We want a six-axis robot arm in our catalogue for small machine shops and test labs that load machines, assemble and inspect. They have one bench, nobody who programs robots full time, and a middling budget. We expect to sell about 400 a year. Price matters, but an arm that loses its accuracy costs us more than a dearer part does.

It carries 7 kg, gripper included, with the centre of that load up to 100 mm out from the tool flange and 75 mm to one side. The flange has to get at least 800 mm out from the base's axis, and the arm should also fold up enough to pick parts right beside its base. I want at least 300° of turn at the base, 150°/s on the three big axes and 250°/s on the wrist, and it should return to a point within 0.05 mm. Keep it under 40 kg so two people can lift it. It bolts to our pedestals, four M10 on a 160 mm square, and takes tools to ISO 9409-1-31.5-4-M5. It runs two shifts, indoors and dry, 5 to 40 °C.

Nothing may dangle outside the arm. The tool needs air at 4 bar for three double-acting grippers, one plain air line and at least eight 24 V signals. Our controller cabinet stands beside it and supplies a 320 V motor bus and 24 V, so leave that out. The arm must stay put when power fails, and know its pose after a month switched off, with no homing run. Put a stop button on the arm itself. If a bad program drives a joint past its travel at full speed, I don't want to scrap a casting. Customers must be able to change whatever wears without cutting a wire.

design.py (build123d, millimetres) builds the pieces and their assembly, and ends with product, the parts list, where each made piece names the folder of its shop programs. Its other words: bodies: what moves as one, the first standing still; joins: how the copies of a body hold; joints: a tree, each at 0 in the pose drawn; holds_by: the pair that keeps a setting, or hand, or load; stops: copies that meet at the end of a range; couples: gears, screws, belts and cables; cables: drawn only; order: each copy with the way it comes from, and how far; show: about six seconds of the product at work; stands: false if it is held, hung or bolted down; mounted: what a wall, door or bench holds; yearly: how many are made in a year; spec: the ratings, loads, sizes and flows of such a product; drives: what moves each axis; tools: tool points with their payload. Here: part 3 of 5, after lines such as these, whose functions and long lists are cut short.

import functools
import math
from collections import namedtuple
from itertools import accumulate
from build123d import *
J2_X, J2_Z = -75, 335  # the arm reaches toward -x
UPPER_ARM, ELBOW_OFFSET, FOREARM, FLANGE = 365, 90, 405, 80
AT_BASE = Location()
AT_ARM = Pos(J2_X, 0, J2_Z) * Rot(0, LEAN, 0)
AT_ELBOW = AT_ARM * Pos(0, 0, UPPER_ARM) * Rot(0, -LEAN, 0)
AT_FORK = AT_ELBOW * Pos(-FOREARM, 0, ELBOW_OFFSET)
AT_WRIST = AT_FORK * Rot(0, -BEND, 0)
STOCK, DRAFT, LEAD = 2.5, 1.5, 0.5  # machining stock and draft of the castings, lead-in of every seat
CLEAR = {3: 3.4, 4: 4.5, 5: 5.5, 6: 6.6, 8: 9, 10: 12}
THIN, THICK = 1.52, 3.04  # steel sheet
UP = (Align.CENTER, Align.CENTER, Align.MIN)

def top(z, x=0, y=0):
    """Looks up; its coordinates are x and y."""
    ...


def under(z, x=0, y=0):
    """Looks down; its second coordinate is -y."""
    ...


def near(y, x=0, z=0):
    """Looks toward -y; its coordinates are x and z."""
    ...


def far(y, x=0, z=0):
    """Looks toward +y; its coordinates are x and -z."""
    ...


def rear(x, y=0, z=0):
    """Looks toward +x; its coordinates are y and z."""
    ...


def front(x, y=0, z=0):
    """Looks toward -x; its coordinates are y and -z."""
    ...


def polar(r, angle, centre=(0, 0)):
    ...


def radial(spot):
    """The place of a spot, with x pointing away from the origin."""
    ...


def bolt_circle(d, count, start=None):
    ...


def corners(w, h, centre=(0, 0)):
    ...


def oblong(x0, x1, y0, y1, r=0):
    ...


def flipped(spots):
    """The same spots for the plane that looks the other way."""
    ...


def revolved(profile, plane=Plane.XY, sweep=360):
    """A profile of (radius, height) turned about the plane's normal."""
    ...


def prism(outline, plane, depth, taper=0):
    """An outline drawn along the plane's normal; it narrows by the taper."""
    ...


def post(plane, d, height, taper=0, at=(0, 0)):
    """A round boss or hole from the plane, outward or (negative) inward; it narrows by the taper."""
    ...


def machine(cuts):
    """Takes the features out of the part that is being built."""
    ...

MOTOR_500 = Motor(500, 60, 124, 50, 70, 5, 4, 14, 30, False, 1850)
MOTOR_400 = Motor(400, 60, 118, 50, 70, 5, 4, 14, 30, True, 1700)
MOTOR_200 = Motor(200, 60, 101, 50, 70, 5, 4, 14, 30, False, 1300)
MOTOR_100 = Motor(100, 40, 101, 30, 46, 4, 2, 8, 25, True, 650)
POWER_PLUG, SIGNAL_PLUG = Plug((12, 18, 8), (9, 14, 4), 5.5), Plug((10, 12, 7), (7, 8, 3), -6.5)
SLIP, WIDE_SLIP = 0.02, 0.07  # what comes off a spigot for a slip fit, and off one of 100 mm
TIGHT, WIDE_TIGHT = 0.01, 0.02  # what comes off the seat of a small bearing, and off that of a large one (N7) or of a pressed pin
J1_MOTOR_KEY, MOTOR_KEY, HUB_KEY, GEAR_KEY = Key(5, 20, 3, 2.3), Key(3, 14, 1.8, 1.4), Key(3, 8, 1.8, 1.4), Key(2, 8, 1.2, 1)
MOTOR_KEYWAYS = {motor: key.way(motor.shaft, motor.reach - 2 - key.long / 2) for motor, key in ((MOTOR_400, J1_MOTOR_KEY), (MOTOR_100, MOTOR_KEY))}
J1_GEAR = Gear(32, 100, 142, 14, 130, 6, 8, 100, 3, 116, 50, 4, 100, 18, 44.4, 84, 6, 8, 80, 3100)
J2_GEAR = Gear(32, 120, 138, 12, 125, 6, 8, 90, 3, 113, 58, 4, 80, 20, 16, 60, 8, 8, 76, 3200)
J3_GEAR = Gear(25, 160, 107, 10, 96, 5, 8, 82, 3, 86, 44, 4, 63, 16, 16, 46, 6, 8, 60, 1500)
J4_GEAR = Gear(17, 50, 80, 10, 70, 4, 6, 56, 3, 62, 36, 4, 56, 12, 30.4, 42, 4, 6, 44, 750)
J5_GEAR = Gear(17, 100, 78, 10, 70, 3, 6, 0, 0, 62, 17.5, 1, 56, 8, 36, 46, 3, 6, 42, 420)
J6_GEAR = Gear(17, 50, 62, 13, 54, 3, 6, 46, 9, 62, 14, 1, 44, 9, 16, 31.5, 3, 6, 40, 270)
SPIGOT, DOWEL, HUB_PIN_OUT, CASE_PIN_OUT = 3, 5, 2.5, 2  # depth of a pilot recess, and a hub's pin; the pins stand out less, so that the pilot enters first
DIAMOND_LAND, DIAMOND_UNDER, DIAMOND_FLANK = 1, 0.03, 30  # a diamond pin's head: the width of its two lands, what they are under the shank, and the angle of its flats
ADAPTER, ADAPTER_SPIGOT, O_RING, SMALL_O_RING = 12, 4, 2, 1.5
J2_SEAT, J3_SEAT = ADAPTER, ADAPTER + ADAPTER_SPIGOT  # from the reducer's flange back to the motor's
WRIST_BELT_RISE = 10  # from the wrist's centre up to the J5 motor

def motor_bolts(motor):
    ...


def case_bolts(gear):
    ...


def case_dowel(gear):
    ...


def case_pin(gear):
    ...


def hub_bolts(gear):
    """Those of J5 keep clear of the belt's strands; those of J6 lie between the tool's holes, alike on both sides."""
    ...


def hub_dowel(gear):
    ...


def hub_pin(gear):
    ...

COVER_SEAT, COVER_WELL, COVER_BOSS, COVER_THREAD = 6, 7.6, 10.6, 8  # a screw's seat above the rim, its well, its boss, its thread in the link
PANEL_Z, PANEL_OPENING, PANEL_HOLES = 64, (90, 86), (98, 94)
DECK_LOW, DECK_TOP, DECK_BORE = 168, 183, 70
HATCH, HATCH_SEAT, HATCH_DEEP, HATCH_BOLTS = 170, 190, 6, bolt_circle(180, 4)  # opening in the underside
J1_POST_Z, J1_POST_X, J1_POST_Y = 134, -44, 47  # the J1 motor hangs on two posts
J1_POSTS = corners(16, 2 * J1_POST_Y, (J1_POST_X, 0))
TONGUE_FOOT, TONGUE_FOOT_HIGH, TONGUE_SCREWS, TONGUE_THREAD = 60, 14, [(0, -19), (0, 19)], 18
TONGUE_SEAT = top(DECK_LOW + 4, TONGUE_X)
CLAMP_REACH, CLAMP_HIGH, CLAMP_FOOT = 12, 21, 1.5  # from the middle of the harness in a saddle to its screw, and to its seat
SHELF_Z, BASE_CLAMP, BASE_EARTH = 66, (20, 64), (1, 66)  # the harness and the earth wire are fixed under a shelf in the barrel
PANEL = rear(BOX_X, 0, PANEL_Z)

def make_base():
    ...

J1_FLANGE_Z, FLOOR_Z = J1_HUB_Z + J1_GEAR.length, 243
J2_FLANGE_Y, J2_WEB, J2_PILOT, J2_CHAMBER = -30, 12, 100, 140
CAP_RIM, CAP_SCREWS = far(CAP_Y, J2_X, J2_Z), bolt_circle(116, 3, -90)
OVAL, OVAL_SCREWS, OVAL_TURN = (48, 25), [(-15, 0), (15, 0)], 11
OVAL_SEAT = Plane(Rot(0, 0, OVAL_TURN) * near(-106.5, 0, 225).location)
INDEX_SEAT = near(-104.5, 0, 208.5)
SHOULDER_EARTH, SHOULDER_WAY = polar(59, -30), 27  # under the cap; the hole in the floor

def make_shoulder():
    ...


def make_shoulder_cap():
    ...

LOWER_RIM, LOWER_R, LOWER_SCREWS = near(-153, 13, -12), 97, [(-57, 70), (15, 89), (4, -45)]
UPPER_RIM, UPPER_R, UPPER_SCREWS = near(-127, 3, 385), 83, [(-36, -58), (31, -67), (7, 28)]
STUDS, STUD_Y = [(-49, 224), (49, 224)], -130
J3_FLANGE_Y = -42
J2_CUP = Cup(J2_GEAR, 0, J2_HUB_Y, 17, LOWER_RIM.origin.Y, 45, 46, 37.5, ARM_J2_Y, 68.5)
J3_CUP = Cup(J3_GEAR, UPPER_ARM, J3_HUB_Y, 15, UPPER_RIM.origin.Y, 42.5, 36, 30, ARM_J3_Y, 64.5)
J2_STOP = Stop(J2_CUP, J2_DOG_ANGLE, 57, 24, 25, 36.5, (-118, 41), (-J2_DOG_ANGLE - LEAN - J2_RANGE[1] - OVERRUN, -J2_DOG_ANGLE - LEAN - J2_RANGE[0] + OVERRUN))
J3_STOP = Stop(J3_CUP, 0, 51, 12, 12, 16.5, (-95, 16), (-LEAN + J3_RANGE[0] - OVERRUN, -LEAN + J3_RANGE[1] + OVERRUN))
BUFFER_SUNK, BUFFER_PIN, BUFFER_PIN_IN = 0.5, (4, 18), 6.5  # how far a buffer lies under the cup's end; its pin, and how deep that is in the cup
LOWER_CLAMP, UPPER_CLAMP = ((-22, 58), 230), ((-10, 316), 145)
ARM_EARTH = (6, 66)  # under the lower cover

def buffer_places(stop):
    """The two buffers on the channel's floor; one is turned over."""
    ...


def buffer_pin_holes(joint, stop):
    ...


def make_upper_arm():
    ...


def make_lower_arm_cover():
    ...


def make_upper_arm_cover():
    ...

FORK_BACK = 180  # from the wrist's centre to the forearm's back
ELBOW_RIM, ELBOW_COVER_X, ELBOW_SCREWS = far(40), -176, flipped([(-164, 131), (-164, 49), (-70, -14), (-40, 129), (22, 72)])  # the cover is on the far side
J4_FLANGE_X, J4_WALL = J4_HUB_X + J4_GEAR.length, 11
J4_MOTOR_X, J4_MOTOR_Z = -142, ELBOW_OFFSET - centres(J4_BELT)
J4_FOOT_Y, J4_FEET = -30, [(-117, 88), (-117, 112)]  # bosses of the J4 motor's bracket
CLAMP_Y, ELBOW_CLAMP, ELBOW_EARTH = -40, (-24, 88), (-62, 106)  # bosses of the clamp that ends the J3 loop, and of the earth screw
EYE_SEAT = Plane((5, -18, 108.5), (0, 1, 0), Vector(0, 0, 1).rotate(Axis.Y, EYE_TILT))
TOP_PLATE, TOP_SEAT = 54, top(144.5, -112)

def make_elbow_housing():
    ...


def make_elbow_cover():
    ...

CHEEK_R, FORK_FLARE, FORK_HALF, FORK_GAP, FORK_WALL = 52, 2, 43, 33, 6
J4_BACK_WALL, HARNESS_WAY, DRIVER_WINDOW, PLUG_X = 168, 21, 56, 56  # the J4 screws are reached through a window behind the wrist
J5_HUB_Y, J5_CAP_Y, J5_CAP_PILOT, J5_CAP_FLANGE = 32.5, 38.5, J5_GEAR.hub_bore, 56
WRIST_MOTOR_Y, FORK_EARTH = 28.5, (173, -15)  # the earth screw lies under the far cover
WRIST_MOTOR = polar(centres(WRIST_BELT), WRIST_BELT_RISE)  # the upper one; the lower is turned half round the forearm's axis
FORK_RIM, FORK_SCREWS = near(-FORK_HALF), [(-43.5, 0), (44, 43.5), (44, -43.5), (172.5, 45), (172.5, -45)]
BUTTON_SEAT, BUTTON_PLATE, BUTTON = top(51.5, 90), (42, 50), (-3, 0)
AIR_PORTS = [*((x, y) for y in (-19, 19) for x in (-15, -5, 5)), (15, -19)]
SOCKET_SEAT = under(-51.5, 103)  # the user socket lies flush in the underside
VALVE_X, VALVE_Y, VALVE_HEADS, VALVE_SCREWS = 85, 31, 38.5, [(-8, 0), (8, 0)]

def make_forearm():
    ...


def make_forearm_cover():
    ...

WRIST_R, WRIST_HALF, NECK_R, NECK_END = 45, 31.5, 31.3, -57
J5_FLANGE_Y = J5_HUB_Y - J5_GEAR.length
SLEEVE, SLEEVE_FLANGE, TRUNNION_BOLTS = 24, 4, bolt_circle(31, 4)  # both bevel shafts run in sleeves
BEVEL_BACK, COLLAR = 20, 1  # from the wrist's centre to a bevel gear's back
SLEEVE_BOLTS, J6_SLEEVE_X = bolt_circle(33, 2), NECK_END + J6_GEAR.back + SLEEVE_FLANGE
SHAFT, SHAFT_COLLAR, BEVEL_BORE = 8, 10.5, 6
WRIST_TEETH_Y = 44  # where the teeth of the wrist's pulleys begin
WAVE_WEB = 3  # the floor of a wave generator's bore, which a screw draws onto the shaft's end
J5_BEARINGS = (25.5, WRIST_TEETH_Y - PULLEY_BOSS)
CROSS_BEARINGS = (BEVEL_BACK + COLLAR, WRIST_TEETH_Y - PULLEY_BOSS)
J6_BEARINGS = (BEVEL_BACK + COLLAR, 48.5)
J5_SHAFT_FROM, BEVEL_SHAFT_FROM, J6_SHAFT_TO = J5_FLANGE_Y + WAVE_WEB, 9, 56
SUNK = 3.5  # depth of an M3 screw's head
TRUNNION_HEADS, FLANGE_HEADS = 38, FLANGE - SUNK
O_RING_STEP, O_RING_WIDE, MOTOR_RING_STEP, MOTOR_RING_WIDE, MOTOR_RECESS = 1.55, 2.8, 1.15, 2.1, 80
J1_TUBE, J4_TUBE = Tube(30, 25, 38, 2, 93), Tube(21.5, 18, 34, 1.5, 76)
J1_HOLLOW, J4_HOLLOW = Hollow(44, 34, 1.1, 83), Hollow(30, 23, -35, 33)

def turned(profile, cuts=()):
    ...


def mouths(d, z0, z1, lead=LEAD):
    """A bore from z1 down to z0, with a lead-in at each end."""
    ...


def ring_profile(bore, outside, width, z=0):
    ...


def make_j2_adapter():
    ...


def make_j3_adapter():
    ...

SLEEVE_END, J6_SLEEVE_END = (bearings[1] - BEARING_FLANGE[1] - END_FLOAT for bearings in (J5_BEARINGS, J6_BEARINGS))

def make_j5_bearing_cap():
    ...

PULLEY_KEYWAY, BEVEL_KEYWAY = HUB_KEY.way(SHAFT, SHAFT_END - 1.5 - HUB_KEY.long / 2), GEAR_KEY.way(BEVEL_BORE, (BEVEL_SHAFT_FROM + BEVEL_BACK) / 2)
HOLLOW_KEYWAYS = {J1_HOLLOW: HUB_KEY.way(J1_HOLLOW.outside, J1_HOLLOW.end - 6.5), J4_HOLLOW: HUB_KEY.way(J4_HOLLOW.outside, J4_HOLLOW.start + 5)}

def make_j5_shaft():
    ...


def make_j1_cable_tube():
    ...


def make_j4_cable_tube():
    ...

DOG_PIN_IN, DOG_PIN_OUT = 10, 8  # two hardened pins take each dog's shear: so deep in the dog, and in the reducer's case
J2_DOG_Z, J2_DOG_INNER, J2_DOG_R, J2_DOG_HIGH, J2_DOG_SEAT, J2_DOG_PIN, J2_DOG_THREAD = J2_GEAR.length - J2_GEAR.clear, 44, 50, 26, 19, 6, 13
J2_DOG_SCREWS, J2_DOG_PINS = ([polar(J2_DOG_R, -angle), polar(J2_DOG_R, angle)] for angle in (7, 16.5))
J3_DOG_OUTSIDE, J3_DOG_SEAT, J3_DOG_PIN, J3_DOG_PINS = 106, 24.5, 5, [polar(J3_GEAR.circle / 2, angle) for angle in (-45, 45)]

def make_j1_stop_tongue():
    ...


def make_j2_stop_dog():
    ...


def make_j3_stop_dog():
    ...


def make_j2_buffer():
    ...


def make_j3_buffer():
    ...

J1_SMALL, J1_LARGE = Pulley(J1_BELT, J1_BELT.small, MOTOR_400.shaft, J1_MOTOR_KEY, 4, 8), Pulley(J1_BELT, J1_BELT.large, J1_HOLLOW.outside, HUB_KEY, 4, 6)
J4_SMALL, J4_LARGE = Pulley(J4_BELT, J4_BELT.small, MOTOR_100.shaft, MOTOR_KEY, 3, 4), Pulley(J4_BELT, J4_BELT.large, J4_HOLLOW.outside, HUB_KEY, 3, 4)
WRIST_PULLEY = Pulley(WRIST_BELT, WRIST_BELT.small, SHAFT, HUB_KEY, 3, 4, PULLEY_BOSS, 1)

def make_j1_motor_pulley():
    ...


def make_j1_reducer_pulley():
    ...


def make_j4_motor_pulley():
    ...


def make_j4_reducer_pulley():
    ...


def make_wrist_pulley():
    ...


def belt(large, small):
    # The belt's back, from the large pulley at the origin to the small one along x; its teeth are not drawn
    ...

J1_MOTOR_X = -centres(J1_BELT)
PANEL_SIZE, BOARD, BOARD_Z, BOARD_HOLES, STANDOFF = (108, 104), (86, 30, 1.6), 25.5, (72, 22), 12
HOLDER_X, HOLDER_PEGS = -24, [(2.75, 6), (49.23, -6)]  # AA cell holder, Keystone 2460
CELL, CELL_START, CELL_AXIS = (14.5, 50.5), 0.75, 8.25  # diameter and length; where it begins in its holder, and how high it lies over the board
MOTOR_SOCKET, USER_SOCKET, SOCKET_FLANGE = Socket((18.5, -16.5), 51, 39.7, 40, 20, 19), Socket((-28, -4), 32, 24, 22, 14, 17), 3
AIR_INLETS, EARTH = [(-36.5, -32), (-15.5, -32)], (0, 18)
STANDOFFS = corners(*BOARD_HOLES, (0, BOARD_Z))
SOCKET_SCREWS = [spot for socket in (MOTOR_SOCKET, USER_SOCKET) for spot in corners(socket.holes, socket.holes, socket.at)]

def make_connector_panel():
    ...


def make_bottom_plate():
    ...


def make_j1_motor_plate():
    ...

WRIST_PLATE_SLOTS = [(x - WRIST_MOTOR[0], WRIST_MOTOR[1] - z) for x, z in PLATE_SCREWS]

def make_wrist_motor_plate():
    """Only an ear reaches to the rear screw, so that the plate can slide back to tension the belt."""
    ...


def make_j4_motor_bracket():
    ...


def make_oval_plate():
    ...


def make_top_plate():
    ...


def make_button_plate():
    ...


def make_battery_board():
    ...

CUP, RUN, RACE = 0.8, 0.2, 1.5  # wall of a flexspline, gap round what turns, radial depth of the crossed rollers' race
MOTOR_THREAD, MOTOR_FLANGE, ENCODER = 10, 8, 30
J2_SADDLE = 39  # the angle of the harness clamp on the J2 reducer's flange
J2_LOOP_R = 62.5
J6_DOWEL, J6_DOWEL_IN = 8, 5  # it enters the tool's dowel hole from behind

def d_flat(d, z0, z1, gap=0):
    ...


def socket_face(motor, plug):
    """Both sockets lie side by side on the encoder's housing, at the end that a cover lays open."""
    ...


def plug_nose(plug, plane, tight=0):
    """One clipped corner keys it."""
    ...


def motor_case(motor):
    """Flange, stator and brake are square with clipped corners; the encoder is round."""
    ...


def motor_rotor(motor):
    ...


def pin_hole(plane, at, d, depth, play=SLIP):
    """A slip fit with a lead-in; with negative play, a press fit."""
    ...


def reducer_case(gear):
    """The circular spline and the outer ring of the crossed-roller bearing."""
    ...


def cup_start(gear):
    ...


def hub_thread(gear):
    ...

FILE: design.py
def reducer_hub(gear):
    """The flexspline on the inner ring of the crossed-roller bearing."""
    race, r, cup = gear.length - gear.hub_thick, (gear.hub - SLIP) / 2, gear.cavity / 2 + RUN
    with BuildPart() as hub:
        add(revolved([(cup, cup_start(gear)), (cup + CUP, cup_start(gear)), (cup + CUP, race), (r + RACE, race), (r + RACE, race + 2.5), (r, race + 2.5), (r, gear.length - 0.3), (r - 0.3, gear.length),
                      *mouths(gear.hub_bore, race, gear.length, 0.3)[:2], (gear.hub_bore / 2, race), (cup, race)]))
        add([post(top(gear.length), gear.hub_screw, -hub_thread(gear), at=spot) for spot in hub_bolts(gear)], mode=Mode.SUBTRACT)
        if gear is not J6_GEAR:
            add(pin_hole(top(gear.length), hub_dowel(gear)[0], hub_pin(gear), HUB_PIN_OUT + 1), mode=Mode.SUBTRACT)
        if gear is J6_GEAR:
            add(post(top(gear.length), DOWEL - WIDE_TIGHT, -J6_DOWEL_IN, at=hub_dowel(gear)[0]), mode=Mode.SUBTRACT)
        if gear is J4_GEAR:
            add(post(top(gear.length), J4_TUBE.flange + 0.1, -J4_TUBE.thick), mode=Mode.SUBTRACT)
    return hub.part


def wave_generator(gear, shaft, mouth, floor):
    """The cam with its bearing; the shaft enters at `mouth` and is screwed against the `floor` of a D bore."""
    web = floor + math.copysign(WAVE_WEB, floor - mouth)
    low, high = sorted((mouth, web))
    with BuildPart() as wave:
        add(post(top(low), shaft + 2.5, high - low))
        add(post(top(low + 1), gear.cavity, high - low - 1))
        with BuildPart(mode=Mode.SUBTRACT):
            add(post(top(mouth), shaft, floor - mouth))
            add(d_flat(shaft, *sorted((mouth, floor)), SLIP), mode=Mode.SUBTRACT)
        add(post(top(low), CLEAR[5 if shaft > SHAFT else 3], high - low), mode=Mode.SUBTRACT)
    return wave.part


def hollow_wave_generator(gear, shaft):
    r, bore, start = (shaft.outside - SLIP) / 2, shaft.bore / 2, cup_start(gear)
    with BuildPart() as wave:
        add(revolved([(bore, shaft.start), (r, shaft.start), (r, start), (gear.cavity / 2, start), (gear.cavity / 2, start + 12), (r, start + 12), (r, shaft.end), (bore, shaft.end)]))
        machine([HOLLOW_KEYWAYS[shaft]])
    return wave.part


# ---------------------------------------------------------------- the leads of the harness, and how they lie side by side
# Motor leads have six fine-stranded ETFE cores: three phases and earth of 0.5 mm2 (J1, J2), 0.3 (J3) or 0.2 (J4 to J6), and a brake pair of 0.2.
# Encoder leads are screened, with pairs for 5 V, data and back-up. The air tubes are of polyurethane.
LEADS = {"J1": 6, "J2": 6, "J3": 5.2, "J4": 4.6, "J5": 4.6, "J6": 4.6, "bus": 4.6, "spur": 4, "user": 5, "valves": 3, "stop": 3.5, "valve air": 4, "tool air": 4, "earth": 2.5, "battery": 2.5}
OUTER_ROW, INNER_ROW = ("earth", "J3", "user", "J5", "valve air"), ("J4", "J6", "bus", "stop", "tool air")
TIED_WIDE, TIED_LOOM, TIED_BUNDLE, GRIP = 21, 9, 19.4, 0.4  # what a tie draws the 21.3 x 9.8 loom and the 20 mm bundle down to; how far a grommet's holes are under their leads
J1_GROMMET, J4_GROMMET = 8, 5  # their lengths

def row_lay(names, side):
    """Each lead's place along and off the middle plane of the flat loom, as a tie presses its two rows into each other."""
    sizes = [LEADS[name] for name in names]
    return {name: (sum(sizes) / 2 - end + d / 2, side * (TIED_LOOM - d) / 2) for name, d, end in zip(names, sizes, accumulate(sizes))}


def ring_lay(middle, names, r, start):
    """Each lead's place in a round bundle, with even gaps."""
    gap = math.tau * r / len(names) - sum(LEADS[name] for name in names) / len(names)
    steps = [(LEADS[a] + LEADS[b]) / 2 + gap for a, b in zip(names, names[1:])]
    return {middle: (0, 0), **{name: polar(r, start + math.degrees(arc / r)) for name, arc in zip(names, [0, *accumulate(steps)])}}


LOOM = {**row_lay(OUTER_ROW, 1), **row_lay(INNER_ROW, -1)}
BASE_BUNDLE, J1_BUNDLE = (ring_lay("J2", OUTER_ROW + INNER_ROW[::-1], r, 15) for r in (7.4, 8.6))
J4_BUNDLE = ring_lay("user", ("earth", "spur", "J5", "valve air", "tool air", "stop", "bus", "J6"), 6.2, 0)


# ---------------------------------------------------------------- other bought parts
BEVEL_MODULE, BEVEL_TEETH, BEVEL_FACE, BEVEL_HUB, BEVEL_SCREW_Z = 1, 20, 4.5, 16, 16
BUTTON_HEAD, BUTTON_BEZEL, BUTTON_TOP, BUTTON_TRAVEL, BUTTON_DEEP = 28, 23, 19, 3, 22
PANEL_THREAD, PORT_END, VALVES = 8.5, 15, (30, 32, 55)
SADDLE_POST, TIE = (9, 1.5), (4.8, 1)  # width and thickness
RC_QUARTER = (13.157, 1.337)  # diameter and pitch of the air inlets' pipe thread, ISO 7
HEAD = {3: 5.5, 4: 7, 5: 8.5, 6: 10, 8: 13}
WASHER = {4: (4.3, 9, 0.8), 5: (5.3, 10, 1), 6: (6.4, 12, 1.6), 8: (8.4, 16, 1.6)}
TOOTHED_WASHER = {4: (4.3, 8, 0.5), 5: (5.3, 10, 0.6)}  # DIN 6797 A
EARTH_NUT, HUB_CAP, TERMINAL = (8, 4.7), 4, (0.8, 13, 4)  # the terminal's thickness, reach and barrel
PORT_BODY, PORT_HEAD, PORT_MOUTH, PORT_AXIS, PORT_THREAD = 8, 9, 8, 4.5, 4.5  # an elbow port's width and height, and the reach, height and depth of its thread


def mitre_gear():
    """Its cones meet at the origin; the flanks are involutes on the back cone."""
    half = math.sqrt(0.5)
    cone = BEVEL_MODULE * BEVEL_TEETH * half
    base = cone * math.cos(math.radians(20))

    def on_back_cone(height):
        return ((cone + height) * half, (cone - height) * half)

    def involute(r):
        angle = math.acos(min(base / r, 1))
        return math.tan(angle) - angle

    def flank(height, side):
        angle = side * ((math.pi * BEVEL_MODULE / 4 + 0.04) / cone + involute(cone + height) - involute(cone)) / half
        r, z = on_back_cone(height)
        point = Vector(r * math.cos(angle), r * math.sin(angle), z)
        return point * (cone / point.dot(Vector(half, 0, half)))

    heights = [BEVEL_MODULE * h for h in (-1.25, -0.7, -0.3, 0.1, 0.6, 1.2)]
    outline = [flank(h, 1) for h in heights] + [flank(h, -1) for h in heights[::-1]]
    gap = Solid.make_loft([Wire.make_polygon([p * k for p in outline]) for k in (0.55, 1.1)], True)
    small = 1 - BEVEL_FACE / cone
    tip, recess = on_back_cone(BEVEL_MODULE), [v * small for v in on_back_cone(-1.8 * BEVEL_MODULE)]
    with BuildPart() as gear:
        add(revolved([(BEVEL_BORE / 2, recess[1]), tuple(recess), (tip[0] * small, tip[1] * small), tip, (BEVEL_HUB / 2, sum(tip) - BEVEL_HUB / 2), (BEVEL_HUB / 2, BEVEL_BACK), *mouths(BEVEL_BORE, 0, BEVEL_BACK, 0.3)[:2]]))
        add([gap.rotate(Axis.Z, 360 * k / BEVEL_TEETH) for k in range(BEVEL_TEETH)], mode=Mode.SUBTRACT)
        add([post(front(0, 0, BEVEL_SCREW_Z), 3, BEVEL_HUB), GEAR_KEY.broached(BEVEL_BORE, 0, BEVEL_BACK)], mode=Mode.SUBTRACT)
    return gear.part


def inner_ring(size):
    bore, outside, width = size
    rim = (bore + (outside - bore) / 3) / 2
    return turned([(rim, 0), (rim, width), *mouths(bore, 0, width, 0.3)])


def outer_ring(size, flange=None):
    bore, outside, width = size
    lip = [(flange[0] / 2, 0), (flange[0] / 2, flange[1]), (outside / 2, flange[1])] if flange else [(outside / 2, 0)]
    inner = (bore + (outside - bore) / 3) / 2 + RUN
    return turned([(inner, 0), *lip, (outside / 2, width - 0.3), (outside / 2 - 0.3, width), (inner, width)])


def o_ring(bore, cord=O_RING):
    with BuildPart() as ring:
        Torus((bore + cord) / 2, cord / 2)
    return ring.part


def dowel(d, length):
    return turned([(0, 0), (d / 2 - 0.5, 0), (d / 2, 0.5), (d / 2, length - 0.5), (d / 2 - 0.5, length), (0, length)])


def diamond_pin(d, length, head):
    """Its head, at z = 0, is relieved to two lands that look along y: it clocks a part, and leaves x to that part's pilot."""
    r, land = (d - DIAMOND_UNDER) / 2, DIAMOND_LAND / 2
    slope = math.tan(math.radians(DIAMOND_FLANK))
    waist = land + slope * math.sqrt(r**2 - land**2)
    with BuildPart() as pin:
        add(dowel(2 * r, length))
        add(prism([(waist, 0), (0, waist / slope), (-waist, 0), (0, -waist / slope)], top(0), head), mode=Mode.INTERSECT)
        add(revolved([(0, head), (d / 2, head), (d / 2, length - LEAD), (d / 2 - LEAD, length), (0, length)]))
    return pin.part


def hexagon(across, z0, z1):
    return prism(bolt_circle(across / math.cos(math.pi / 6), 6), top(z0), z1 - z0)


@functools.cache
def screw(standard, d, length):
    """Cap screw ISO 4762, button head ISO 7380 without or with a flange, or set screw ISO 4026."""
    shank = [(0, -length), (0.38 * d, -length), (d / 2, 0.12 * d - length), (d / 2, 0)]
    head, key, high = {
        "ISO4762": ([(HEAD[d] / 2, 0), (HEAD[d] / 2, 0.9 * d), (HEAD[d] / 2 - 0.1 * d, d)], 0.78 * d, d),
        "ISO7380": ([(0.95 * d, 0), (0.95 * d, 0.3 * d, 0.2 * d), (0.4 * d, 0.55 * d)], 0.62 * d, 0.55 * d),
        "ISO7380-2": ([(1.15 * d, 0), (1.15 * d, 0.23 * d), (0.87 * d, 0.23 * d), (0.4 * d, 0.55 * d)], 0.62 * d, 0.55 * d),
        "ISO4026": ([], d / 2, 0),
    }[standard]
    with BuildPart() as bolt:
        add(revolved([*shank, *head, (0, high)]))
        add(hexagon(key, high - 0.45 * d, high), mode=Mode.SUBTRACT)
    return bolt.part


def washer(d):
    return turned(ring_profile(*WASHER[d]))


def toothed_washer(d):
    """Drawn flat, as it is when tight."""
    bore, outside, thick = TOOTHED_WASHER[d]
    with BuildPart() as lock:
        Cylinder(outside / 2, thick, align=UP)
        Cylinder(bore / 2, thick, align=UP, mode=Mode.SUBTRACT)
        with PolarLocations(outside / 2, 8):
            Box(0.35 * d, 0.3 * d, thick, align=UP, mode=Mode.SUBTRACT)
    return lock.part


def ring_terminal(d):
    """Its ring covers the toothed washer, and its barrel lies along x."""
    (bore, outside, _), (thick, reach, barrel) = TOOTHED_WASHER[d], TERMINAL
    with BuildPart() as lug:
        with BuildSketch():
            Circle(outside / 2)
            Rectangle(reach - 4, barrel - 1, align=(Align.MIN, Align.CENTER))
            Circle(bore / 2, mode=Mode.SUBTRACT)
        extrude(amount=thick)
        add(post(rear(reach, 0, barrel / 2 + 0.1), barrel, -6))
    return lug.part


def parallel_key(key):
    with BuildPart() as bar:
        with BuildSketch():
            SlotOverall(key.long, key.wide, 90)
        extrude(amount=key.wide)
    return bar.part


def hub_cap():
    """Shuts the bore through which a reducer is greased and its shaft screw is driven; it lies under the arm's cover."""
    r = J2_GEAR.hub_bore / 2 + 0.35
    return turned([(0, -HUB_CAP), (r - 0.8, -HUB_CAP), (r, 0.8 - HUB_CAP), (r, 0), (r - 1.5, 0), (r - 1.5, 1.5 - HUB_CAP), (0, 1.5 - HUB_CAP)])


def earth_nut():
    across, high = EARTH_NUT
    with BuildPart() as nut:
        add(hexagon(across, 0, high))
        add(post(top(0), 5, high), mode=Mode.SUBTRACT)
    return nut.part


def grommet(bore, length, lay):
    """It is pressed into its bore and grips each lead in a hole of its own; the slits that the leads are laid in by are shut."""
    with BuildPart() as insert:
        add(revolved([(0, 0), (bore / 2 - 0.5, 0), (bore / 2 + 0.3, 0.8), (bore / 2 + 0.3, length - 0.8), (bore / 2 - 0.5, length), (0, length)]))
        add([post(top(0), LEADS[name] - GRIP, length, at=spot) for name, spot in lay.items()], mode=Mode.SUBTRACT)
    return insert.part


def standoff():
    return turned(ring_profile(3, 4.2, STANDOFF))


def cell_holder():
    """An open trough along x; z = 0 lies on the board, and two pegs are pressed into that."""
    d, length = CELL
    with BuildPart() as holder:
        add(prism(oblong(-2, 54, -8.5, 8.5), top(0), 12))
        add([post(top(0), 2.64, -BOARD[2], at=spot) for spot in HOLDER_PEGS])
        with BuildSketch(rear(CELL_START, 0, CELL_AXIS + 10)):
            SlotCenterToCenter(20, d, 90)
        extrude(amount=length, mode=Mode.SUBTRACT)
    return holder.part


def backup_cell():
    d, length = CELL
    return turned([(0, 0), (d / 2, 0), (d / 2, length - 1.5), (2.5, length - 1.5), (2.5, length), (0, length)])


def receptacle(socket):
    """z = 0 is the face of its flange that lies on the panel."""
    r = socket.shell / 2
    with BuildPart() as body:
        add(prism(oblong(-socket.flange / 2, socket.flange / 2, -socket.flange / 2, socket.flange / 2, 4), top(-SOCKET_FLANGE), SOCKET_FLANGE))
        add(revolved([(0, THICK - socket.inside), (r, THICK - socket.inside), (r, THICK + socket.out), (r - 2, THICK + socket.out), (r - 2, 9), (0, 9)]))
        add([post(top(0), 3, -SOCKET_FLANGE, at=spot) for spot in corners(socket.holes, socket.holes)], mode=Mode.SUBTRACT)
    return body.part


def air_inlet():
    """Rc 1/4 outside, a push-in end for a 4 mm tube inside."""
    with BuildPart() as union:
        add(hexagon(17, 0, 12))
        add(revolved([(0, 0), (8, 0), (8, -PANEL_THREAD), (5, -PANEL_THREAD), (5, -PORT_END), (0, -PORT_END)]))
        add(revolved([(0, 12), (RC_QUARTER[0] / 2, 12), (RC_QUARTER[0] / 2, 2), (1.25, 1), (1.25, -PORT_END), (0, -PORT_END)]), mode=Mode.SUBTRACT)
    return union.part


def air_port():
    """A swivel elbow: a barb for a 4 mm tube inside, and outside an M5 mouth that looks along y, so that the tool's fitting and hose lie 7 mm under the pressed stop button."""
    half, mouth = PORT_BODY / 2, far(PORT_MOUTH, 0, PORT_AXIS)
    with BuildPart() as port:
        add(prism([(-half, -half, half - 0.5), (half, -half, half - 0.5), (half, PORT_MOUTH), (-half, PORT_MOUTH)], top(0), PORT_BODY))
        add(hexagon(6, PORT_BODY, PORT_HEAD))
        add(revolved([(0, 0), (2.5, 0), (2.5, -PANEL_THREAD), (1.6, -PANEL_THREAD), (1.6, -PORT_END), (0, -PORT_END)]))
        add([post(mouth, 5, -PORT_THREAD), post(mouth, 2.5, -PORT_MOUTH - 1.5), post(top(PORT_AXIS), 2, -PORT_AXIS - PORT_END)], mode=Mode.SUBTRACT)
    return port.part


# Where the harness plugs into the forearm's socket, the stop button and the valves
SOCKET_BACK, BUTTON_BACK, VALVE_SOCKET = under(-PORT_END), under(-BUTTON_DEEP), near(-VALVES[1] / 2, 0, 40)


def forearm_socket():
    with BuildPart() as socket:
        add(revolved([(0, -PORT_END), (6.5, -PORT_END), (6.5, -PANEL_THREAD), (8, -PANEL_THREAD), (8, 0), (10, 0), (10, 1.5), (6, 1.5), (6, -6), (0, -6)]))
        add(plug_nose(SIGNAL_PLUG, SOCKET_BACK, WIDE_TIGHT), mode=Mode.SUBTRACT)
    return socket.part


def button_body():
    r = BUTTON_BEZEL / 2
    with BuildPart() as body:
        add(revolved([(0, -BUTTON_DEEP), (7, -BUTTON_DEEP), (7, -PANEL_THREAD), (8, -PANEL_THREAD), (8, 0), (r, 0), (r, 6.5), (r - 0.8, 6.5), (r - 0.8, 2),
                      (5.1, 2), (5.1, -2), (6.2, -2), (6.2, -4 - BUTTON_TRAVEL), (0, -4 - BUTTON_TRAVEL)]))
        add(plug_nose(SIGNAL_PLUG, BUTTON_BACK, WIDE_TIGHT), mode=Mode.SUBTRACT)
    return body.part


def button_head():
    r, stem, skirt, brim = BUTTON_HEAD / 2, BUTTON_BEZEL / 2 - 1, 2.5 + BUTTON_TRAVEL, BUTTON_TOP - 4.5
    with BuildPart() as head:
        add(revolved([(0, -4), (6, -4), (6, -2), (5, -2), (5, skirt), (stem, skirt), (stem, brim - 1, 2), (r, brim), (r, BUTTON_TOP - 1, 1.5), (0, BUTTON_TOP)]))
    return head.part


def valve_block():
    """Three valves side by side on their manifold; z = 0 is its foot."""
    w, h, length = VALVES
    with BuildPart() as block:
        Box(w, h, length, align=UP)
        with Locations(*[(x, 0, length) for x in (-w / 6, w / 6)]):
            Box(0.6, h, 16, mode=Mode.SUBTRACT)
        add([post(top(0), 4, 11, at=spot) for spot in VALVE_SCREWS], mode=Mode.SUBTRACT)
        add(plug_nose(SIGNAL_PLUG, VALVE_SOCKET, WIDE_TIGHT), mode=Mode.SUBTRACT)
    return block.part


def window_plug():
    """It is 2 mm over the cast hole, and its barb springs out behind the wall."""
    r = DRIVER_WINDOW / 2 + 1
    return turned([(0, 0), (r, 0), (r, 7), (r + 0.5, 7), (r - 1.5, 10), (r - 6, 10), (r - 6, 5), (0, 5)])


def saddle():
    """An open angle: the harness is laid along x against its post, and a tie through the slot draws it tight. The screw is at x = CLAMP_REACH."""
    (wide, thick), face, low = SADDLE_POST, -TIED_LOOM / 2, CLAMP_HIGH - TIED_WIDE / 2
    with BuildPart() as angle:
        add(prism([(-wide / 2, face - thick), (wide / 2, face - thick), (CLAMP_REACH + 4.5, -4.5, 4), (CLAMP_REACH + 4.5, 4.5, 4), (-wide / 2, 4.5)], top(0), CLAMP_FOOT))
        add(prism(oblong(-wide / 2, wide / 2, 0, low + TIED_WIDE), near(face), thick))
        add(prism(oblong(-TIE[0] / 2 - 0.2, TIE[0] / 2 + 0.2, low - TIE[1] - 0.3, low), near(face), thick), mode=Mode.SUBTRACT)
        add(post(top(0, CLAMP_REACH), CLEAR[4], CLAMP_FOOT), mode=Mode.SUBTRACT)
    return angle.part


def cable_tie(thick):
    """Drawn tight round a saddle's post and leads that lie so thick on it, with its tail cut off."""
    (wide, t), y0, z0 = TIE, -TIED_LOOM / 2 - SADDLE_POST[1], CLAMP_HIGH - TIED_WIDE / 2
    y1, z1, r = thick - TIED_LOOM / 2, z0 + TIED_WIDE, 2 if thick == TIED_LOOM else thick / 2
    with BuildPart() as tie:
        add(prism([(y0 - t, z0 - t, t), (y1 + t, z0 - t, r + t), (y1 + t, z1 + t, r + t), (y0 - t, z1 + t, t)], rear(-wide / 2), wide))
        add(prism([(y0, z0), (y1, z0, r), (y1, z1, r), (y0, z1)], rear(-wide / 2), wide), mode=Mode.SUBTRACT)
        add(prism(oblong(-3.5, 2.5, z0 - 5, z0 - t / 2, 0.8), rear(-wide / 2 - 1), wide + 2))
    return tie.part


# ---------------------------------------------------------------- where the drives sit; z is each one's axis
FLIP = Rot(180, 0, 0)


def along(z):
    return Pos(0, 0, z)


def on(frame, plane, spots=((0, 0),)):
    return [frame * plane.location * Pos(*spot) for spot in spots]


AT_J1 = under(J1_FLANGE_Z).location
AT_J1_MOTOR = top(J1_POST_Z - THICK, J1_MOTOR_X).location
AT_J2, AT_J2_HUB = near(J2_FLANGE_Y, J2_X, J2_Z).location, AT_ARM * near(J2_FLANGE_Y).location
AT_J3, AT_J3_HUB = AT_ELBOW * near(J3_FLANGE_Y).location, AT_ARM * near(J3_FLANGE_Y, 0, UPPER_ARM).location
AT_J2_MOTOR, AT_J3_MOTOR = AT_J2 * along(-J2_SEAT), AT_J3 * along(-J3_SEAT)
AT_J3_CASE = AT_J3_MOTOR * Rot(0, 0, 90)  # its sockets look up
J2_SHAFT_END, J3_SHAFT_END = MOTOR_500.reach - J2_SEAT, MOTOR_200.reach - J3_SEAT
AT_J2_DOG, AT_J3_DOG = AT_J2 * Rot(0, 0, J2_STOP.angle) * along(J2_DOG_Z), AT_J3 * along(J3_GEAR.thick)
AT_J4 = AT_ELBOW * front(J4_FLANGE_X, 0, ELBOW_OFFSET).location
AT_J4_MOTOR = AT_ELBOW * front(J4_MOTOR_X, 0, J4_MOTOR_Z).location
FORK_SIDES = [AT_FORK, AT_FORK * FLIP]  # the side of the J5 belt, and that of the J6 belt
AT_WRIST_MOTORS = [side * far(WRIST_MOTOR_Y, *WRIST_MOTOR).location for side in FORK_SIDES]
AT_J5_SHAFT, AT_CROSS_SHAFT, AT_NECK = AT_FORK * far(0).location, AT_WRIST * near(0).location, AT_WRIST * front(0).location
AT_J6_SHAFT = AT_NECK * Rot(0, 0, 180 / BEVEL_TEETH)
AT_J5, AT_J5_HUB, AT_J6 = AT_WRIST * far(J5_FLANGE_Y).location, AT_J5_SHAFT * along(J5_FLANGE_Y), AT_NECK * along(-NECK_END)
AT_PANEL = PANEL.offset(THICK).location
AT_BOARD = AT_PANEL * Pos(0, BOARD_Z, -STANDOFF) * FLIP
AT_HOLDER = AT_BOARD * Pos(HOLDER_X, 0, BOARD[2])
AT_BUTTON_PLATE = AT_FORK * BUTTON_SEAT.offset(THIN).location
AT_BUTTON = AT_BUTTON_PLATE * Pos(*BUTTON)
AT_PORTS = [AT_BUTTON_PLATE * Pos(x, y) * Rot(0, 0, 180 * (y < 0)) for x, y in AIR_PORTS]  # each looks away from the button
AT_VALVES, AT_FORK_SOCKET = AT_FORK * near(VALVE_Y, VALVE_X).location, AT_FORK * SOCKET_SEAT.location
MOTORS = [(AT_J1_MOTOR, MOTOR_400), (AT_J2_MOTOR, MOTOR_500), (AT_J3_CASE, MOTOR_200), *((place, MOTOR_100) for place in (AT_J4_MOTOR, *AT_WRIST_MOTORS))]
POWER_PLUGS, ENCODER_PLUGS = ([place * socket_face(motor, plug).location for place, motor in MOTORS] for plug in (POWER_PLUG, SIGNAL_PLUG))
SIGNAL_PLUGS = [AT_BUTTON * BUTTON_BACK.location, AT_FORK_SOCKET * SOCKET_BACK.location, AT_VALVES * VALVE_SOCKET.location]
J1_TEETH_Z, J4_TEETH_X = J1_FLANGE_Z - J1_HOLLOW.end, J4_FLANGE_X - J4_HOLLOW.start

AT_J1_SMALL, AT_J1_LARGE = top(J1_TEETH_Z, J1_MOTOR_X).location, under(J1_TEETH_Z + J1_LARGE.face).location
AT_J4_SMALL, AT_J4_LARGE = AT_J4_MOTOR * along(J4_MOTOR_X - J4_TEETH_X), AT_J4 * along(J4_HOLLOW.start + J4_LARGE.face) * FLIP
WRIST_PULLEYS = [motor * along(WRIST_TEETH_Y - WRIST_MOTOR_Y) for motor in AT_WRIST_MOTORS] + [shaft * along(WRIST_TEETH_Y + WRIST_PULLEY.face) * FLIP for shaft in (AT_J5_SHAFT, AT_CROSS_SHAFT)]
WRIST_BELTS = [side * far(WRIST_TEETH_Y).location * Rot(0, 0, -WRIST_BELT_RISE) for side in FORK_SIDES]
SHAFT_BEARINGS = [place for shaft, (inner, outer) in ((AT_J5_SHAFT, J5_BEARINGS), (AT_CROSS_SHAFT, CROSS_BEARINGS), (AT_NECK, J6_BEARINGS)) for place in (shaft * along(inner), shaft * along(outer) * FLIP)]
ARM_SADDLES = [AT_ARM * far(rim.origin.Y - CLAMP_FOOT, *loop).location * Rot(0, 0, -way) for rim, (loop, way) in ((LOWER_RIM, LOWER_CLAMP), (UPPER_RIM, UPPER_CLAMP))]
SADDLES = [AT_J2 * Pos(*polar(J2_LOOP_R, J2_SADDLE), J2_GEAR.thick) * Rot(0, 0, J2_SADDLE + 90), *ARM_SADDLES, AT_ELBOW * far(CLAMP_Y, *ELBOW_CLAMP).location * Rot(0, 0, 180), under(SHELF_Z, *BASE_CLAMP).location]
AT_J1_GROMMET, AT_J4_GROMMET = top(J1_FLANGE_Z + SPIGOT).location, AT_FORK * front(FORK_BACK - SPIGOT).location
# The panel's earth screw is a stud: its head holds the harness's terminal inside, and its nut only the user's wire outside
AT_EARTH = PANEL.location * Pos(*EARTH) * FLIP * Rot(0, 0, 170)
PANEL_TERMINAL = AT_EARTH * along(TOOTHED_WASHER[5][2])
# The earth screws of upper arm, base, shoulder, elbow and forearm, on bare machined faces; x is the way that each wire leaves
EARTHS = [AT_ARM * near(LOWER_RIM.origin.Y, *ARM_EARTH).location * Rot(0, 0, 190), under(SHELF_Z, *BASE_EARTH).location * Rot(0, 0, 90), CAP_RIM.location * Pos(*SHOULDER_EARTH) * Rot(0, 0, 150),
          AT_ELBOW * far(CLAMP_Y, *ELBOW_EARTH).location, AT_FORK * far(FORK_HALF).location * Pos(*FORK_EARTH) * Rot(0, 0, 90)]
TERMINALS = [place * along(TOOTHED_WASHER[4][2]) for place in EARTHS]
WASHERS = {
    "J1 plate washer": (5, on(AT_BASE, under(J1_POST_Z - THICK), J1_POSTS)),
    "Earth washer": (5, on(AT_PANEL, top(0), [EARTH])),
    "J4 bracket washer": (4, on(AT_ELBOW, far(J4_FOOT_Y + THICK), flipped(J4_FEET))),
    "Wrist plate washer": (4, [place for motor in AT_WRIST_MOTORS for place in on(motor, top(THICK), WRIST_PLATE_SLOTS)]),
    # The hub washers are hardened (300 HV), and spread the screws' preload over the castings
    "J1 hub washer": (6, on(AT_BASE, under(DECK_LOW), hub_bolts(J1_GEAR))),
    "J2 hub washer": (8, on(AT_J2_HUB, top(J2_GEAR.length + J2_CUP.floor), hub_bolts(J2_GEAR))),
    "J3 hub washer": (6, on(AT_J3_HUB, top(J3_GEAR.length + J3_CUP.floor), hub_bolts(J3_GEAR))),
}


def over(name):
    d, places = WASHERS[name]
    return [place * along(WASHER[d][2]) for place in places]


KEYS = {
    "J1 motor key": (J1_MOTOR_KEY, [AT_J1_MOTOR * MOTOR_KEYWAYS[MOTOR_400].plane.location]),
    "Motor key": (MOTOR_KEY, [motor * MOTOR_KEYWAYS[MOTOR_100].plane.location for motor in (AT_J4_MOTOR, *AT_WRIST_MOTORS)]),
    "Hub key": (HUB_KEY, [shaft * way.plane.location for shaft, way in ((AT_J1, HOLLOW_KEYWAYS[J1_HOLLOW]), (AT_J4, HOLLOW_KEYWAYS[J4_HOLLOW]), (AT_J5_SHAFT, PULLEY_KEYWAY), (AT_CROSS_SHAFT, PULLEY_KEYWAY))]),
    "Gear key": (GEAR_KEY, [shaft * BEVEL_KEYWAY.plane.location for shaft in (AT_CROSS_SHAFT, AT_J6_SHAFT)]),
}
Screws = namedtuple("Screws", "standard d length places")
CAP, ROUND, FLANGED, SET = "ISO4762", "ISO7380", "ISO7380-2", "ISO4026"
# Screws in metal go in with medium thread locker, which also seals the threads that open into a gear case; the earth screws and the eyebolt's plug go in dry.
# So do the covers' flanged screws, which have a nylon patch: at 0.25 N m they bear on the ABS with 15 MPa.
SCREWS = {
    "J1 hub screw": Screws(CAP, 6, 25, over("J1 hub washer")),  # class 12.9
    "J1 case screw": Screws(CAP, 6, 25, on(AT_J1, top(J1_GEAR.thick), case_bolts(J1_GEAR))),
    "J1 stop screw": Screws(CAP, 8, 30, on(AT_BASE, TONGUE_SEAT.offset(TONGUE_FOOT_HIGH), TONGUE_SCREWS)),
    "J1 motor screw": Screws(CAP, 5, 12, on(AT_J1_MOTOR, top(THICK), motor_bolts(MOTOR_400))),
    "J1 plate screw": Screws(CAP, 5, 16, over("J1 plate washer")),
    "J1 motor set screw": Screws(SET, J1_SMALL.screw, J1_SMALL.screw_length, [AT_J1_SMALL * J1_SMALL.screw_place()]),
    "J1 reducer set screw": Screws(SET, J1_LARGE.screw, J1_LARGE.screw_length, [AT_J1_LARGE * J1_LARGE.screw_place()]),
    "Bottom plate screw": Screws(ROUND, 4, 8, on(AT_BASE, under(HATCH_DEEP - THIN), HATCH_BOLTS)),
    "Panel screw": Screws(ROUND, 4, 10, on(AT_PANEL, top(0), corners(*PANEL_HOLES))),
    "Connector screw": Screws(CAP, 3, 6, on(AT_PANEL, top(0), SOCKET_SCREWS)),
    "Earth screw": Screws(ROUND, 5, 16, [PANEL_TERMINAL * along(TERMINAL[0])]),
    "Board screw": Screws(ROUND, 3, 6, on(AT_BOARD, top(BOARD[2]), corners(*BOARD_HOLES))),
    "J2 case screw": Screws(CAP, 6, 35, on(AT_J2, top(J2_GEAR.thick), case_bolts(J2_GEAR))),
    "J2 dog screw": Screws(CAP, 6, 30, on(AT_J2_DOG, top(J2_DOG_SEAT), J2_DOG_SCREWS)),  # class 12.9
    "J2 motor screw": Screws(CAP, 5, 16, on(AT_J2_MOTOR, under(-MOTOR_FLANGE), motor_bolts(MOTOR_500))),
    "J2 shaft screw": Screws(CAP, 5, 12, on(AT_J2, top(J2_SHAFT_END + WAVE_WEB))),
    "J2 hub screw": Screws(CAP, 8, 30, over("J2 hub washer")),  # class 12.9
    "Cap screw": Screws(FLANGED, 3, 12, on(AT_BASE, CAP_RIM.offset(COVER_SEAT), CAP_SCREWS)),
    "Oval plate screw": Screws(ROUND, 4, 8, on(AT_BASE, OVAL_SEAT.offset(THIN), OVAL_SCREWS)),
    "Index screw": Screws(ROUND, 3, 6, on(AT_BASE, INDEX_SEAT)),
    "Saddle screw": Screws(ROUND, 4, 8, [place * Pos(CLAMP_REACH) * (FLIP if place in ARM_SADDLES else along(CLAMP_FOOT)) for place in SADDLES]),
    "Arm earth screw": Screws(ROUND, 4, 8, [place * along(TERMINAL[0]) for place in TERMINALS]),
    "Stud": Screws(CAP, 8, 12, on(AT_ARM, near(STUD_Y), STUDS)),
    "Lower cover screw": Screws(FLANGED, 3, 12, on(AT_ARM, LOWER_RIM.offset(COVER_SEAT), LOWER_SCREWS)),
    "Upper cover screw": Screws(FLANGED, 3, 12, on(AT_ARM, UPPER_RIM.offset(COVER_SEAT), UPPER_SCREWS)),
    "J3 case screw": Screws(CAP, 5, 55, on(AT_J3_DOG, top(J3_DOG_SEAT), case_bolts(J3_GEAR))),
    "J3 motor screw": Screws(CAP, 5, 16, on(AT_J3_MOTOR, under(-MOTOR_FLANGE), motor_bolts(MOTOR_200))),
    "J3 shaft screw": Screws(CAP, 5, 12, on(AT_J3, top(J3_SHAFT_END + WAVE_WEB))),
    "J3 hub screw": Screws(CAP, 6, 25, over("J3 hub washer")),  # class 12.9
    "Elbow cover screw": Screws(FLANGED, 3, 12, on(AT_ELBOW, ELBOW_RIM.offset(COVER_SEAT), ELBOW_SCREWS)),
    "Eyebolt plug": Screws(SET, 8, 10, on(AT_ELBOW, EYE_SEAT)),
    "J4 case screw": Screws(CAP, 4, 20, on(AT_J4, top(J4_GEAR.thick), case_bolts(J4_GEAR))),
    "J4 motor screw": Screws(ROUND, 4, 10, on(AT_J4_MOTOR, top(THICK), motor_bolts(MOTOR_100))),
    "J4 bracket screw": Screws(CAP, 4, 12, over("J4 bracket washer")),
    "J4 motor set screw": Screws(SET, J4_SMALL.screw, J4_SMALL.screw_length, [AT_J4_SMALL * J4_SMALL.screw_place()]),
    "J4 reducer set screw": Screws(SET, J4_LARGE.screw, J4_LARGE.screw_length, [AT_J4_LARGE * J4_LARGE.screw_place()]),
    "J4 hub screw": Screws(CAP, 4, 16, on(AT_FORK, front(J4_BACK_WALL), hub_bolts(J4_GEAR))),
    "Valve screw": Screws(CAP, 4, 16, on(AT_FORK, far(VALVE_HEADS, VALVE_X), VALVE_SCREWS)),
    "Wrist motor screw": Screws(CAP, 4, 10, [place for motor in AT_WRIST_MOTORS for place in on(motor, top(THICK), motor_bolts(MOTOR_100))]),
    "Wrist plate screw": Screws(CAP, 4, 10, over("Wrist plate washer")),
    "Wrist set screw": Screws(SET, WRIST_PULLEY.screw, WRIST_PULLEY.screw_length, [place * WRIST_PULLEY.screw_place() for place in WRIST_PULLEYS]),
    "Forearm cover screw": Screws(FLANGED, 3, 12, [place for side in FORK_SIDES for place in on(side, FORK_RIM.offset(COVER_SEAT), FORK_SCREWS)]),
    "J5 hub screw": Screws(CAP, 3, 16, on(AT_J5_SHAFT, top(SLEEVE_END), hub_bolts(J5_GEAR))),

    "J5 case screw": Screws(CAP, 3, 16, on(AT_J5, top(J5_GEAR.thick), case_bolts(J5_GEAR))),
    "J5 shaft screw": Screws(CAP, 3, 10, on(AT_J5_HUB, under(0))),
    "Trunnion screw": Screws(CAP, 3, 16, on(AT_CROSS_SHAFT, top(TRUNNION_HEADS), TRUNNION_BOLTS)),
    "Gear set screw": Screws(SET, 3, 4, [shaft * front(-(BEVEL_BORE - SLIP) / 2 - 4, 0, BEVEL_SCREW_Z).location for shaft in (AT_CROSS_SHAFT, AT_J6_SHAFT)]),
    "J6 sleeve screw": Screws(ROUND, 3, 8, on(AT_NECK, top(J6_SLEEVE_END), SLEEVE_BOLTS)),
    "J6 case screw": Screws(CAP, 3, 16, on(AT_J6, top(J6_GEAR.thick - SUNK), case_bolts(J6_GEAR))),
    "J6 shaft screw": Screws(CAP, 3, 10, on(AT_J6_SHAFT, top(J6_SHAFT_TO + WAVE_WEB))),
    "Flange screw": Screws(CAP, 3, 12, on(AT_NECK, top(FLANGE_HEADS), hub_bolts(J6_GEAR))),
}


def hub_pin_place(frame, gear, out=HUB_PIN_OUT):
    return [frame * radial(hub_dowel(gear)[0]) * along(gear.length - out)]


def case_pin_place(frame, gear):
    return [frame * Pos(*case_dowel(gear)[0], CASE_PIN_OUT) * FLIP]


DOWELS = {
    "J1 dowel": (DOWEL, 10, hub_pin_place(AT_J1, J1_GEAR)),
    "J2 dowel": (DOWEL, 10, hub_pin_place(AT_J2_HUB, J2_GEAR)),
    "J3 dowel": (DOWEL, 10, hub_pin_place(AT_J3_HUB, J3_GEAR)),
    "J4 dowel": (hub_pin(J4_GEAR), 10, hub_pin_place(AT_J4, J4_GEAR)),
    "J5 dowel": (hub_pin(J5_GEAR), 12, hub_pin_place(AT_J5_HUB, J5_GEAR)),
    "J6 dowel": (DOWEL, J6_DOWEL, [place * FLIP for place in hub_pin_place(AT_J6, J6_GEAR, J6_DOWEL_IN - J6_DOWEL)]),
    "Case dowel": (case_pin(J1_GEAR), 8, case_pin_place(AT_J1, J1_GEAR) + case_pin_place(AT_J4, J4_GEAR)),
    "Adapter dowel": (case_pin(J2_GEAR), ADAPTER + 2 * CASE_PIN_OUT, case_pin_place(AT_J2, J2_GEAR) + case_pin_place(AT_J3, J3_GEAR)),
    "Wrist case dowel": (case_pin(J5_GEAR), 8, case_pin_place(AT_J5, J5_GEAR) + case_pin_place(AT_J6, J6_GEAR)),
    "Buffer dowel": (*BUFFER_PIN, [place for holes in (buffer_pin_holes("J2", J2_STOP), buffer_pin_holes("J3", J3_STOP)) for place in on(AT_ARM, holes.plane.offset(-BUFFER_PIN_IN), holes.spots)]),
    "J2 dog pin": (J2_DOG_PIN, DOG_PIN_IN + DOG_PIN_OUT, on(AT_J2_DOG, top(-DOG_PIN_OUT), J2_DOG_PINS)),
    "J3 dog pin": (J3_DOG_PIN, DOG_PIN_IN + DOG_PIN_OUT, on(AT_J3_DOG, top(-DOG_PIN_OUT), J3_DOG_PINS)),
}
# A dowel beside a pilot is a diamond pin with a head of this length. Its round shank is pressed in, with the line through its lands square to the joint's radius
DIAMONDS = {
    **dict.fromkeys(("J1 dowel", "J2 dowel", "J3 dowel", "J4 dowel"), HUB_PIN_OUT + LEAD),
    **dict.fromkeys(("Case dowel", "Adapter dowel", "Wrist case dowel"), CASE_PIN_OUT + LEAD),
    "J5 dowel": HUB_PIN_OUT + J5_CAP_Y - J5_HUB_Y,
    "J6 dowel": J6_DOWEL - J6_DOWEL_IN,
}


def screws(name):
    *size, places = SCREWS[name]
    return [place * screw(*size) for place in places]


def washers(name):
    d, places = WASHERS[name]
    return [place * washer(d) for place in places]


def keys(name):
    key, places = KEYS[name]
    return [place * parallel_key(key) for place in places]


def pins(name):
    d, length, places = DOWELS[name]
    return [place * (diamond_pin(d, length, DIAMONDS[name]) if name in DIAMONDS else dowel(d, length)) for place in places]


if __name__ == "__main__":
    wrist_pulley, wrist_belt, wrist_plate, forearm_cover, mitre = make_wrist_pulley(), belt(WRIST_PULLEY, WRIST_PULLEY), make_wrist_motor_plate(), make_forearm_cover(), mitre_gear()
    j2_buffer, j3_buffer = make_j2_buffer(), make_j3_buffer()
    assembly = Compound(children=[
        AT_BASE * make_base(),  # Base-1
        under(HATCH_DEEP).location * make_bottom_plate(),  # Bottom plate-1
        PANEL.location * make_connector_panel(),  # Connector panel-1
        PANEL.location * Pos(*MOTOR_SOCKET.at) * receptacle(MOTOR_SOCKET),  # Motor connector-1
        PANEL.location * Pos(*USER_SOCKET.at) * receptacle(USER_SOCKET),  # User connector-1
        *[AT_PANEL * Pos(*spot) * air_inlet() for spot in AIR_INLETS],  # Air inlet
        *[AT_PANEL * Pos(*spot) * FLIP * standoff() for spot in STANDOFFS],  # Standoff
        AT_EARTH * toothed_washer(5),  # Earth lock washer-1
        PANEL_TERMINAL * ring_terminal(5),  # Panel earth terminal-1
        over("Earth washer")[0] * earth_nut(),  # Earth nut-1
        AT_BOARD * make_battery_board(),  # Battery board-1
        AT_HOLDER * cell_holder(),  # Cell holder-1
        AT_HOLDER * rear(CELL_START, 0, CELL_AXIS).location * backup_cell(),  # Backup cell-1
        AT_J1_MOTOR * make_j1_motor_plate(),  # J1 motor plate-1
        AT_J1_MOTOR * motor_case(MOTOR_400),  # J1 motor-1
        AT_J1_MOTOR * motor_rotor(MOTOR_400),  # J1 rotor-1
        AT_J1_SMALL * make_j1_motor_pulley(),  # J1 motor pulley-1
        AT_J1_LARGE * make_j1_reducer_pulley(),  # J1 reducer pulley-1
        top(J1_TEETH_Z).location * Rot(0, 0, 180) * belt(J1_LARGE, J1_SMALL),  # J1 belt-1
        AT_J1 * reducer_case(J1_GEAR),  # J1 circular spline-1
        AT_J1 * reducer_hub(J1_GEAR),  # J1 flexspline-1
        AT_J1 * hollow_wave_generator(J1_GEAR, J1_HOLLOW),  # J1 wave generator-1
        AT_J1 * along(-J1_GEAR.back) * make_j1_cable_tube(),  # J1 cable tube-1
        AT_J1_GROMMET * Rot(0, 0, 90) * along(J1_GROMMET) * FLIP * grommet(SHOULDER_WAY, J1_GROMMET, J1_BUNDLE),  # J1 grommet-1
        TONGUE_SEAT.location * make_j1_stop_tongue(),  # J1 stop tongue-1
        AT_BASE * make_shoulder(),  # Shoulder-1
        AT_BASE * make_shoulder_cap(),  # Shoulder cap-1
        OVAL_SEAT.location * make_oval_plate(),  # Oval plate-1
        AT_J2_MOTOR * motor_case(MOTOR_500),  # J2 motor-1
        AT_J2_MOTOR * motor_rotor(MOTOR_500),  # J2 rotor-1
        AT_J2 * make_j2_adapter(),  # J2 adapter-1
        AT_J2 * along(-O_RING_STEP / 2) * o_ring(J2_GEAR.pilot),  # J2 O-ring-1
        *[place * along(MOTOR_RING_STEP / 2) * o_ring(MOTOR_400.pilot, SMALL_O_RING) for place in (AT_J2_MOTOR, AT_J3_MOTOR)],  # Motor O-ring
        *[hub * along(gear.length - 1) * hub_cap() for hub, gear in ((AT_J2_HUB, J2_GEAR), (AT_J3_HUB, J3_GEAR))],  # Hub cap
        AT_J2 * reducer_case(J2_GEAR),  # J2 circular spline-1
        AT_J2_HUB * reducer_hub(J2_GEAR),  # J2 flexspline-1
        AT_J2 * wave_generator(J2_GEAR, MOTOR_500.shaft, cup_start(J2_GEAR), J2_SHAFT_END),  # J2 wave generator-1
        AT_J2_DOG * make_j2_stop_dog(),  # J2 stop dog-1
        AT_ARM * make_upper_arm(),  # Upper arm-1
        AT_ARM * make_lower_arm_cover(),  # Lower arm cover-1
        AT_ARM * make_upper_arm_cover(),  # Upper arm cover-1
        *[AT_ARM * place * j2_buffer for place in buffer_places(J2_STOP)],  # J2 buffer
        *[AT_ARM * place * j3_buffer for place in buffer_places(J3_STOP)],  # J3 buffer
        *[place * toothed_washer(4) for place in EARTHS],  # Arm earth lock washer
        *[place * ring_terminal(4) for place in TERMINALS],  # Earth terminal
        *[place * saddle() for place in SADDLES],  # Harness saddle
        *[place * cable_tie(TIED_LOOM) for place in SADDLES[:4]],  # Loom tie
        SADDLES[4] * cable_tie(TIED_BUNDLE),  # Bundle tie-1
        AT_ELBOW * make_elbow_housing(),  # Elbow housing-1
        AT_ELBOW * make_elbow_cover(),  # Elbow cover-1
        AT_ELBOW * TOP_SEAT.location * make_top_plate(),  # Top plate-1
        AT_J3_CASE * motor_case(MOTOR_200),  # J3 motor-1
        AT_J3_MOTOR * motor_rotor(MOTOR_200),  # J3 rotor-1
        AT_J3 * make_j3_adapter(),  # J3 adapter-1
        AT_J3 * along(-O_RING_STEP / 2) * o_ring(J3_GEAR.pilot),  # J3 O-ring-1
        AT_J3 * reducer_case(J3_GEAR),  # J3 circular spline-1
        AT_J3_HUB * reducer_hub(J3_GEAR),  # J3 flexspline-1
        AT_J3 * wave_generator(J3_GEAR, MOTOR_200.shaft, cup_start(J3_GEAR), J3_SHAFT_END),  # J3 wave generator-1
        AT_J3_DOG * make_j3_stop_dog(),  # J3 stop dog-1
        AT_J4_MOTOR * make_j4_motor_bracket(),  # J4 motor bracket-1
        AT_J4_MOTOR * motor_case(MOTOR_100),  # J4 motor-1
        AT_J4_MOTOR * motor_rotor(MOTOR_100),  # J4 rotor-1
        AT_J4_SMALL * make_j4_motor_pulley(),  # J4 motor pulley-1
        AT_J4_LARGE * make_j4_reducer_pulley(),  # J4 reducer pulley-1
        AT_J4 * along(J4_HOLLOW.start) * Rot(0, 0, 90) * belt(J4_LARGE, J4_SMALL),  # J4 belt-1
        AT_J4 * reducer_case(J4_GEAR),  # J4 circular spline-1
        AT_J4 * reducer_hub(J4_GEAR),  # J4 flexspline-1
        AT_J4 * hollow_wave_generator(J4_GEAR, J4_HOLLOW),  # J4 wave generator-1
        AT_J4 * along(J4_GEAR.length) * FLIP * make_j4_cable_tube(),  # J4 cable tube-1
        AT_FORK * make_forearm(),  # Forearm-1
        *[side * forearm_cover for side in FORK_SIDES],  # Forearm cover
        AT_FORK * rear(PLUG_X - 1).location * window_plug(),  # Window plug-1
        AT_J4_GROMMET * along(J4_GROMMET) * FLIP * grommet(HARNESS_WAY, J4_GROMMET, J4_BUNDLE),  # Harness grommet-1
        AT_FORK * BUTTON_SEAT.location * make_button_plate(),  # Button plate-1
        AT_BUTTON * button_body(),  # Stop button-1
        AT_BUTTON * button_head(),  # Stop button head-1
        *[place * air_port() for place in AT_PORTS],  # Air port
        AT_FORK_SOCKET * forearm_socket(),  # Forearm connector-1
        AT_VALVES * valve_block(),  # Valve block-1
        *[place * wrist_plate for place in AT_WRIST_MOTORS],  # Wrist motor plate
        *[place * motor_case(MOTOR_100) for place in AT_WRIST_MOTORS],  # Wrist motor
        *[place * motor_rotor(MOTOR_100) for place in AT_WRIST_MOTORS],  # Wrist rotor
        *[place * wrist_pulley for place in WRIST_PULLEYS],  # Wrist pulley
        *[place * wrist_belt for place in WRIST_BELTS],  # Wrist belt
        AT_J5_SHAFT * make_j5_bearing_cap(),  # J5 bearing cap-1
        AT_J5_SHAFT * make_j5_shaft(),  # J5 shaft-1
        AT_J5 * reducer_case(J5_GEAR),  # J5 circular spline-1
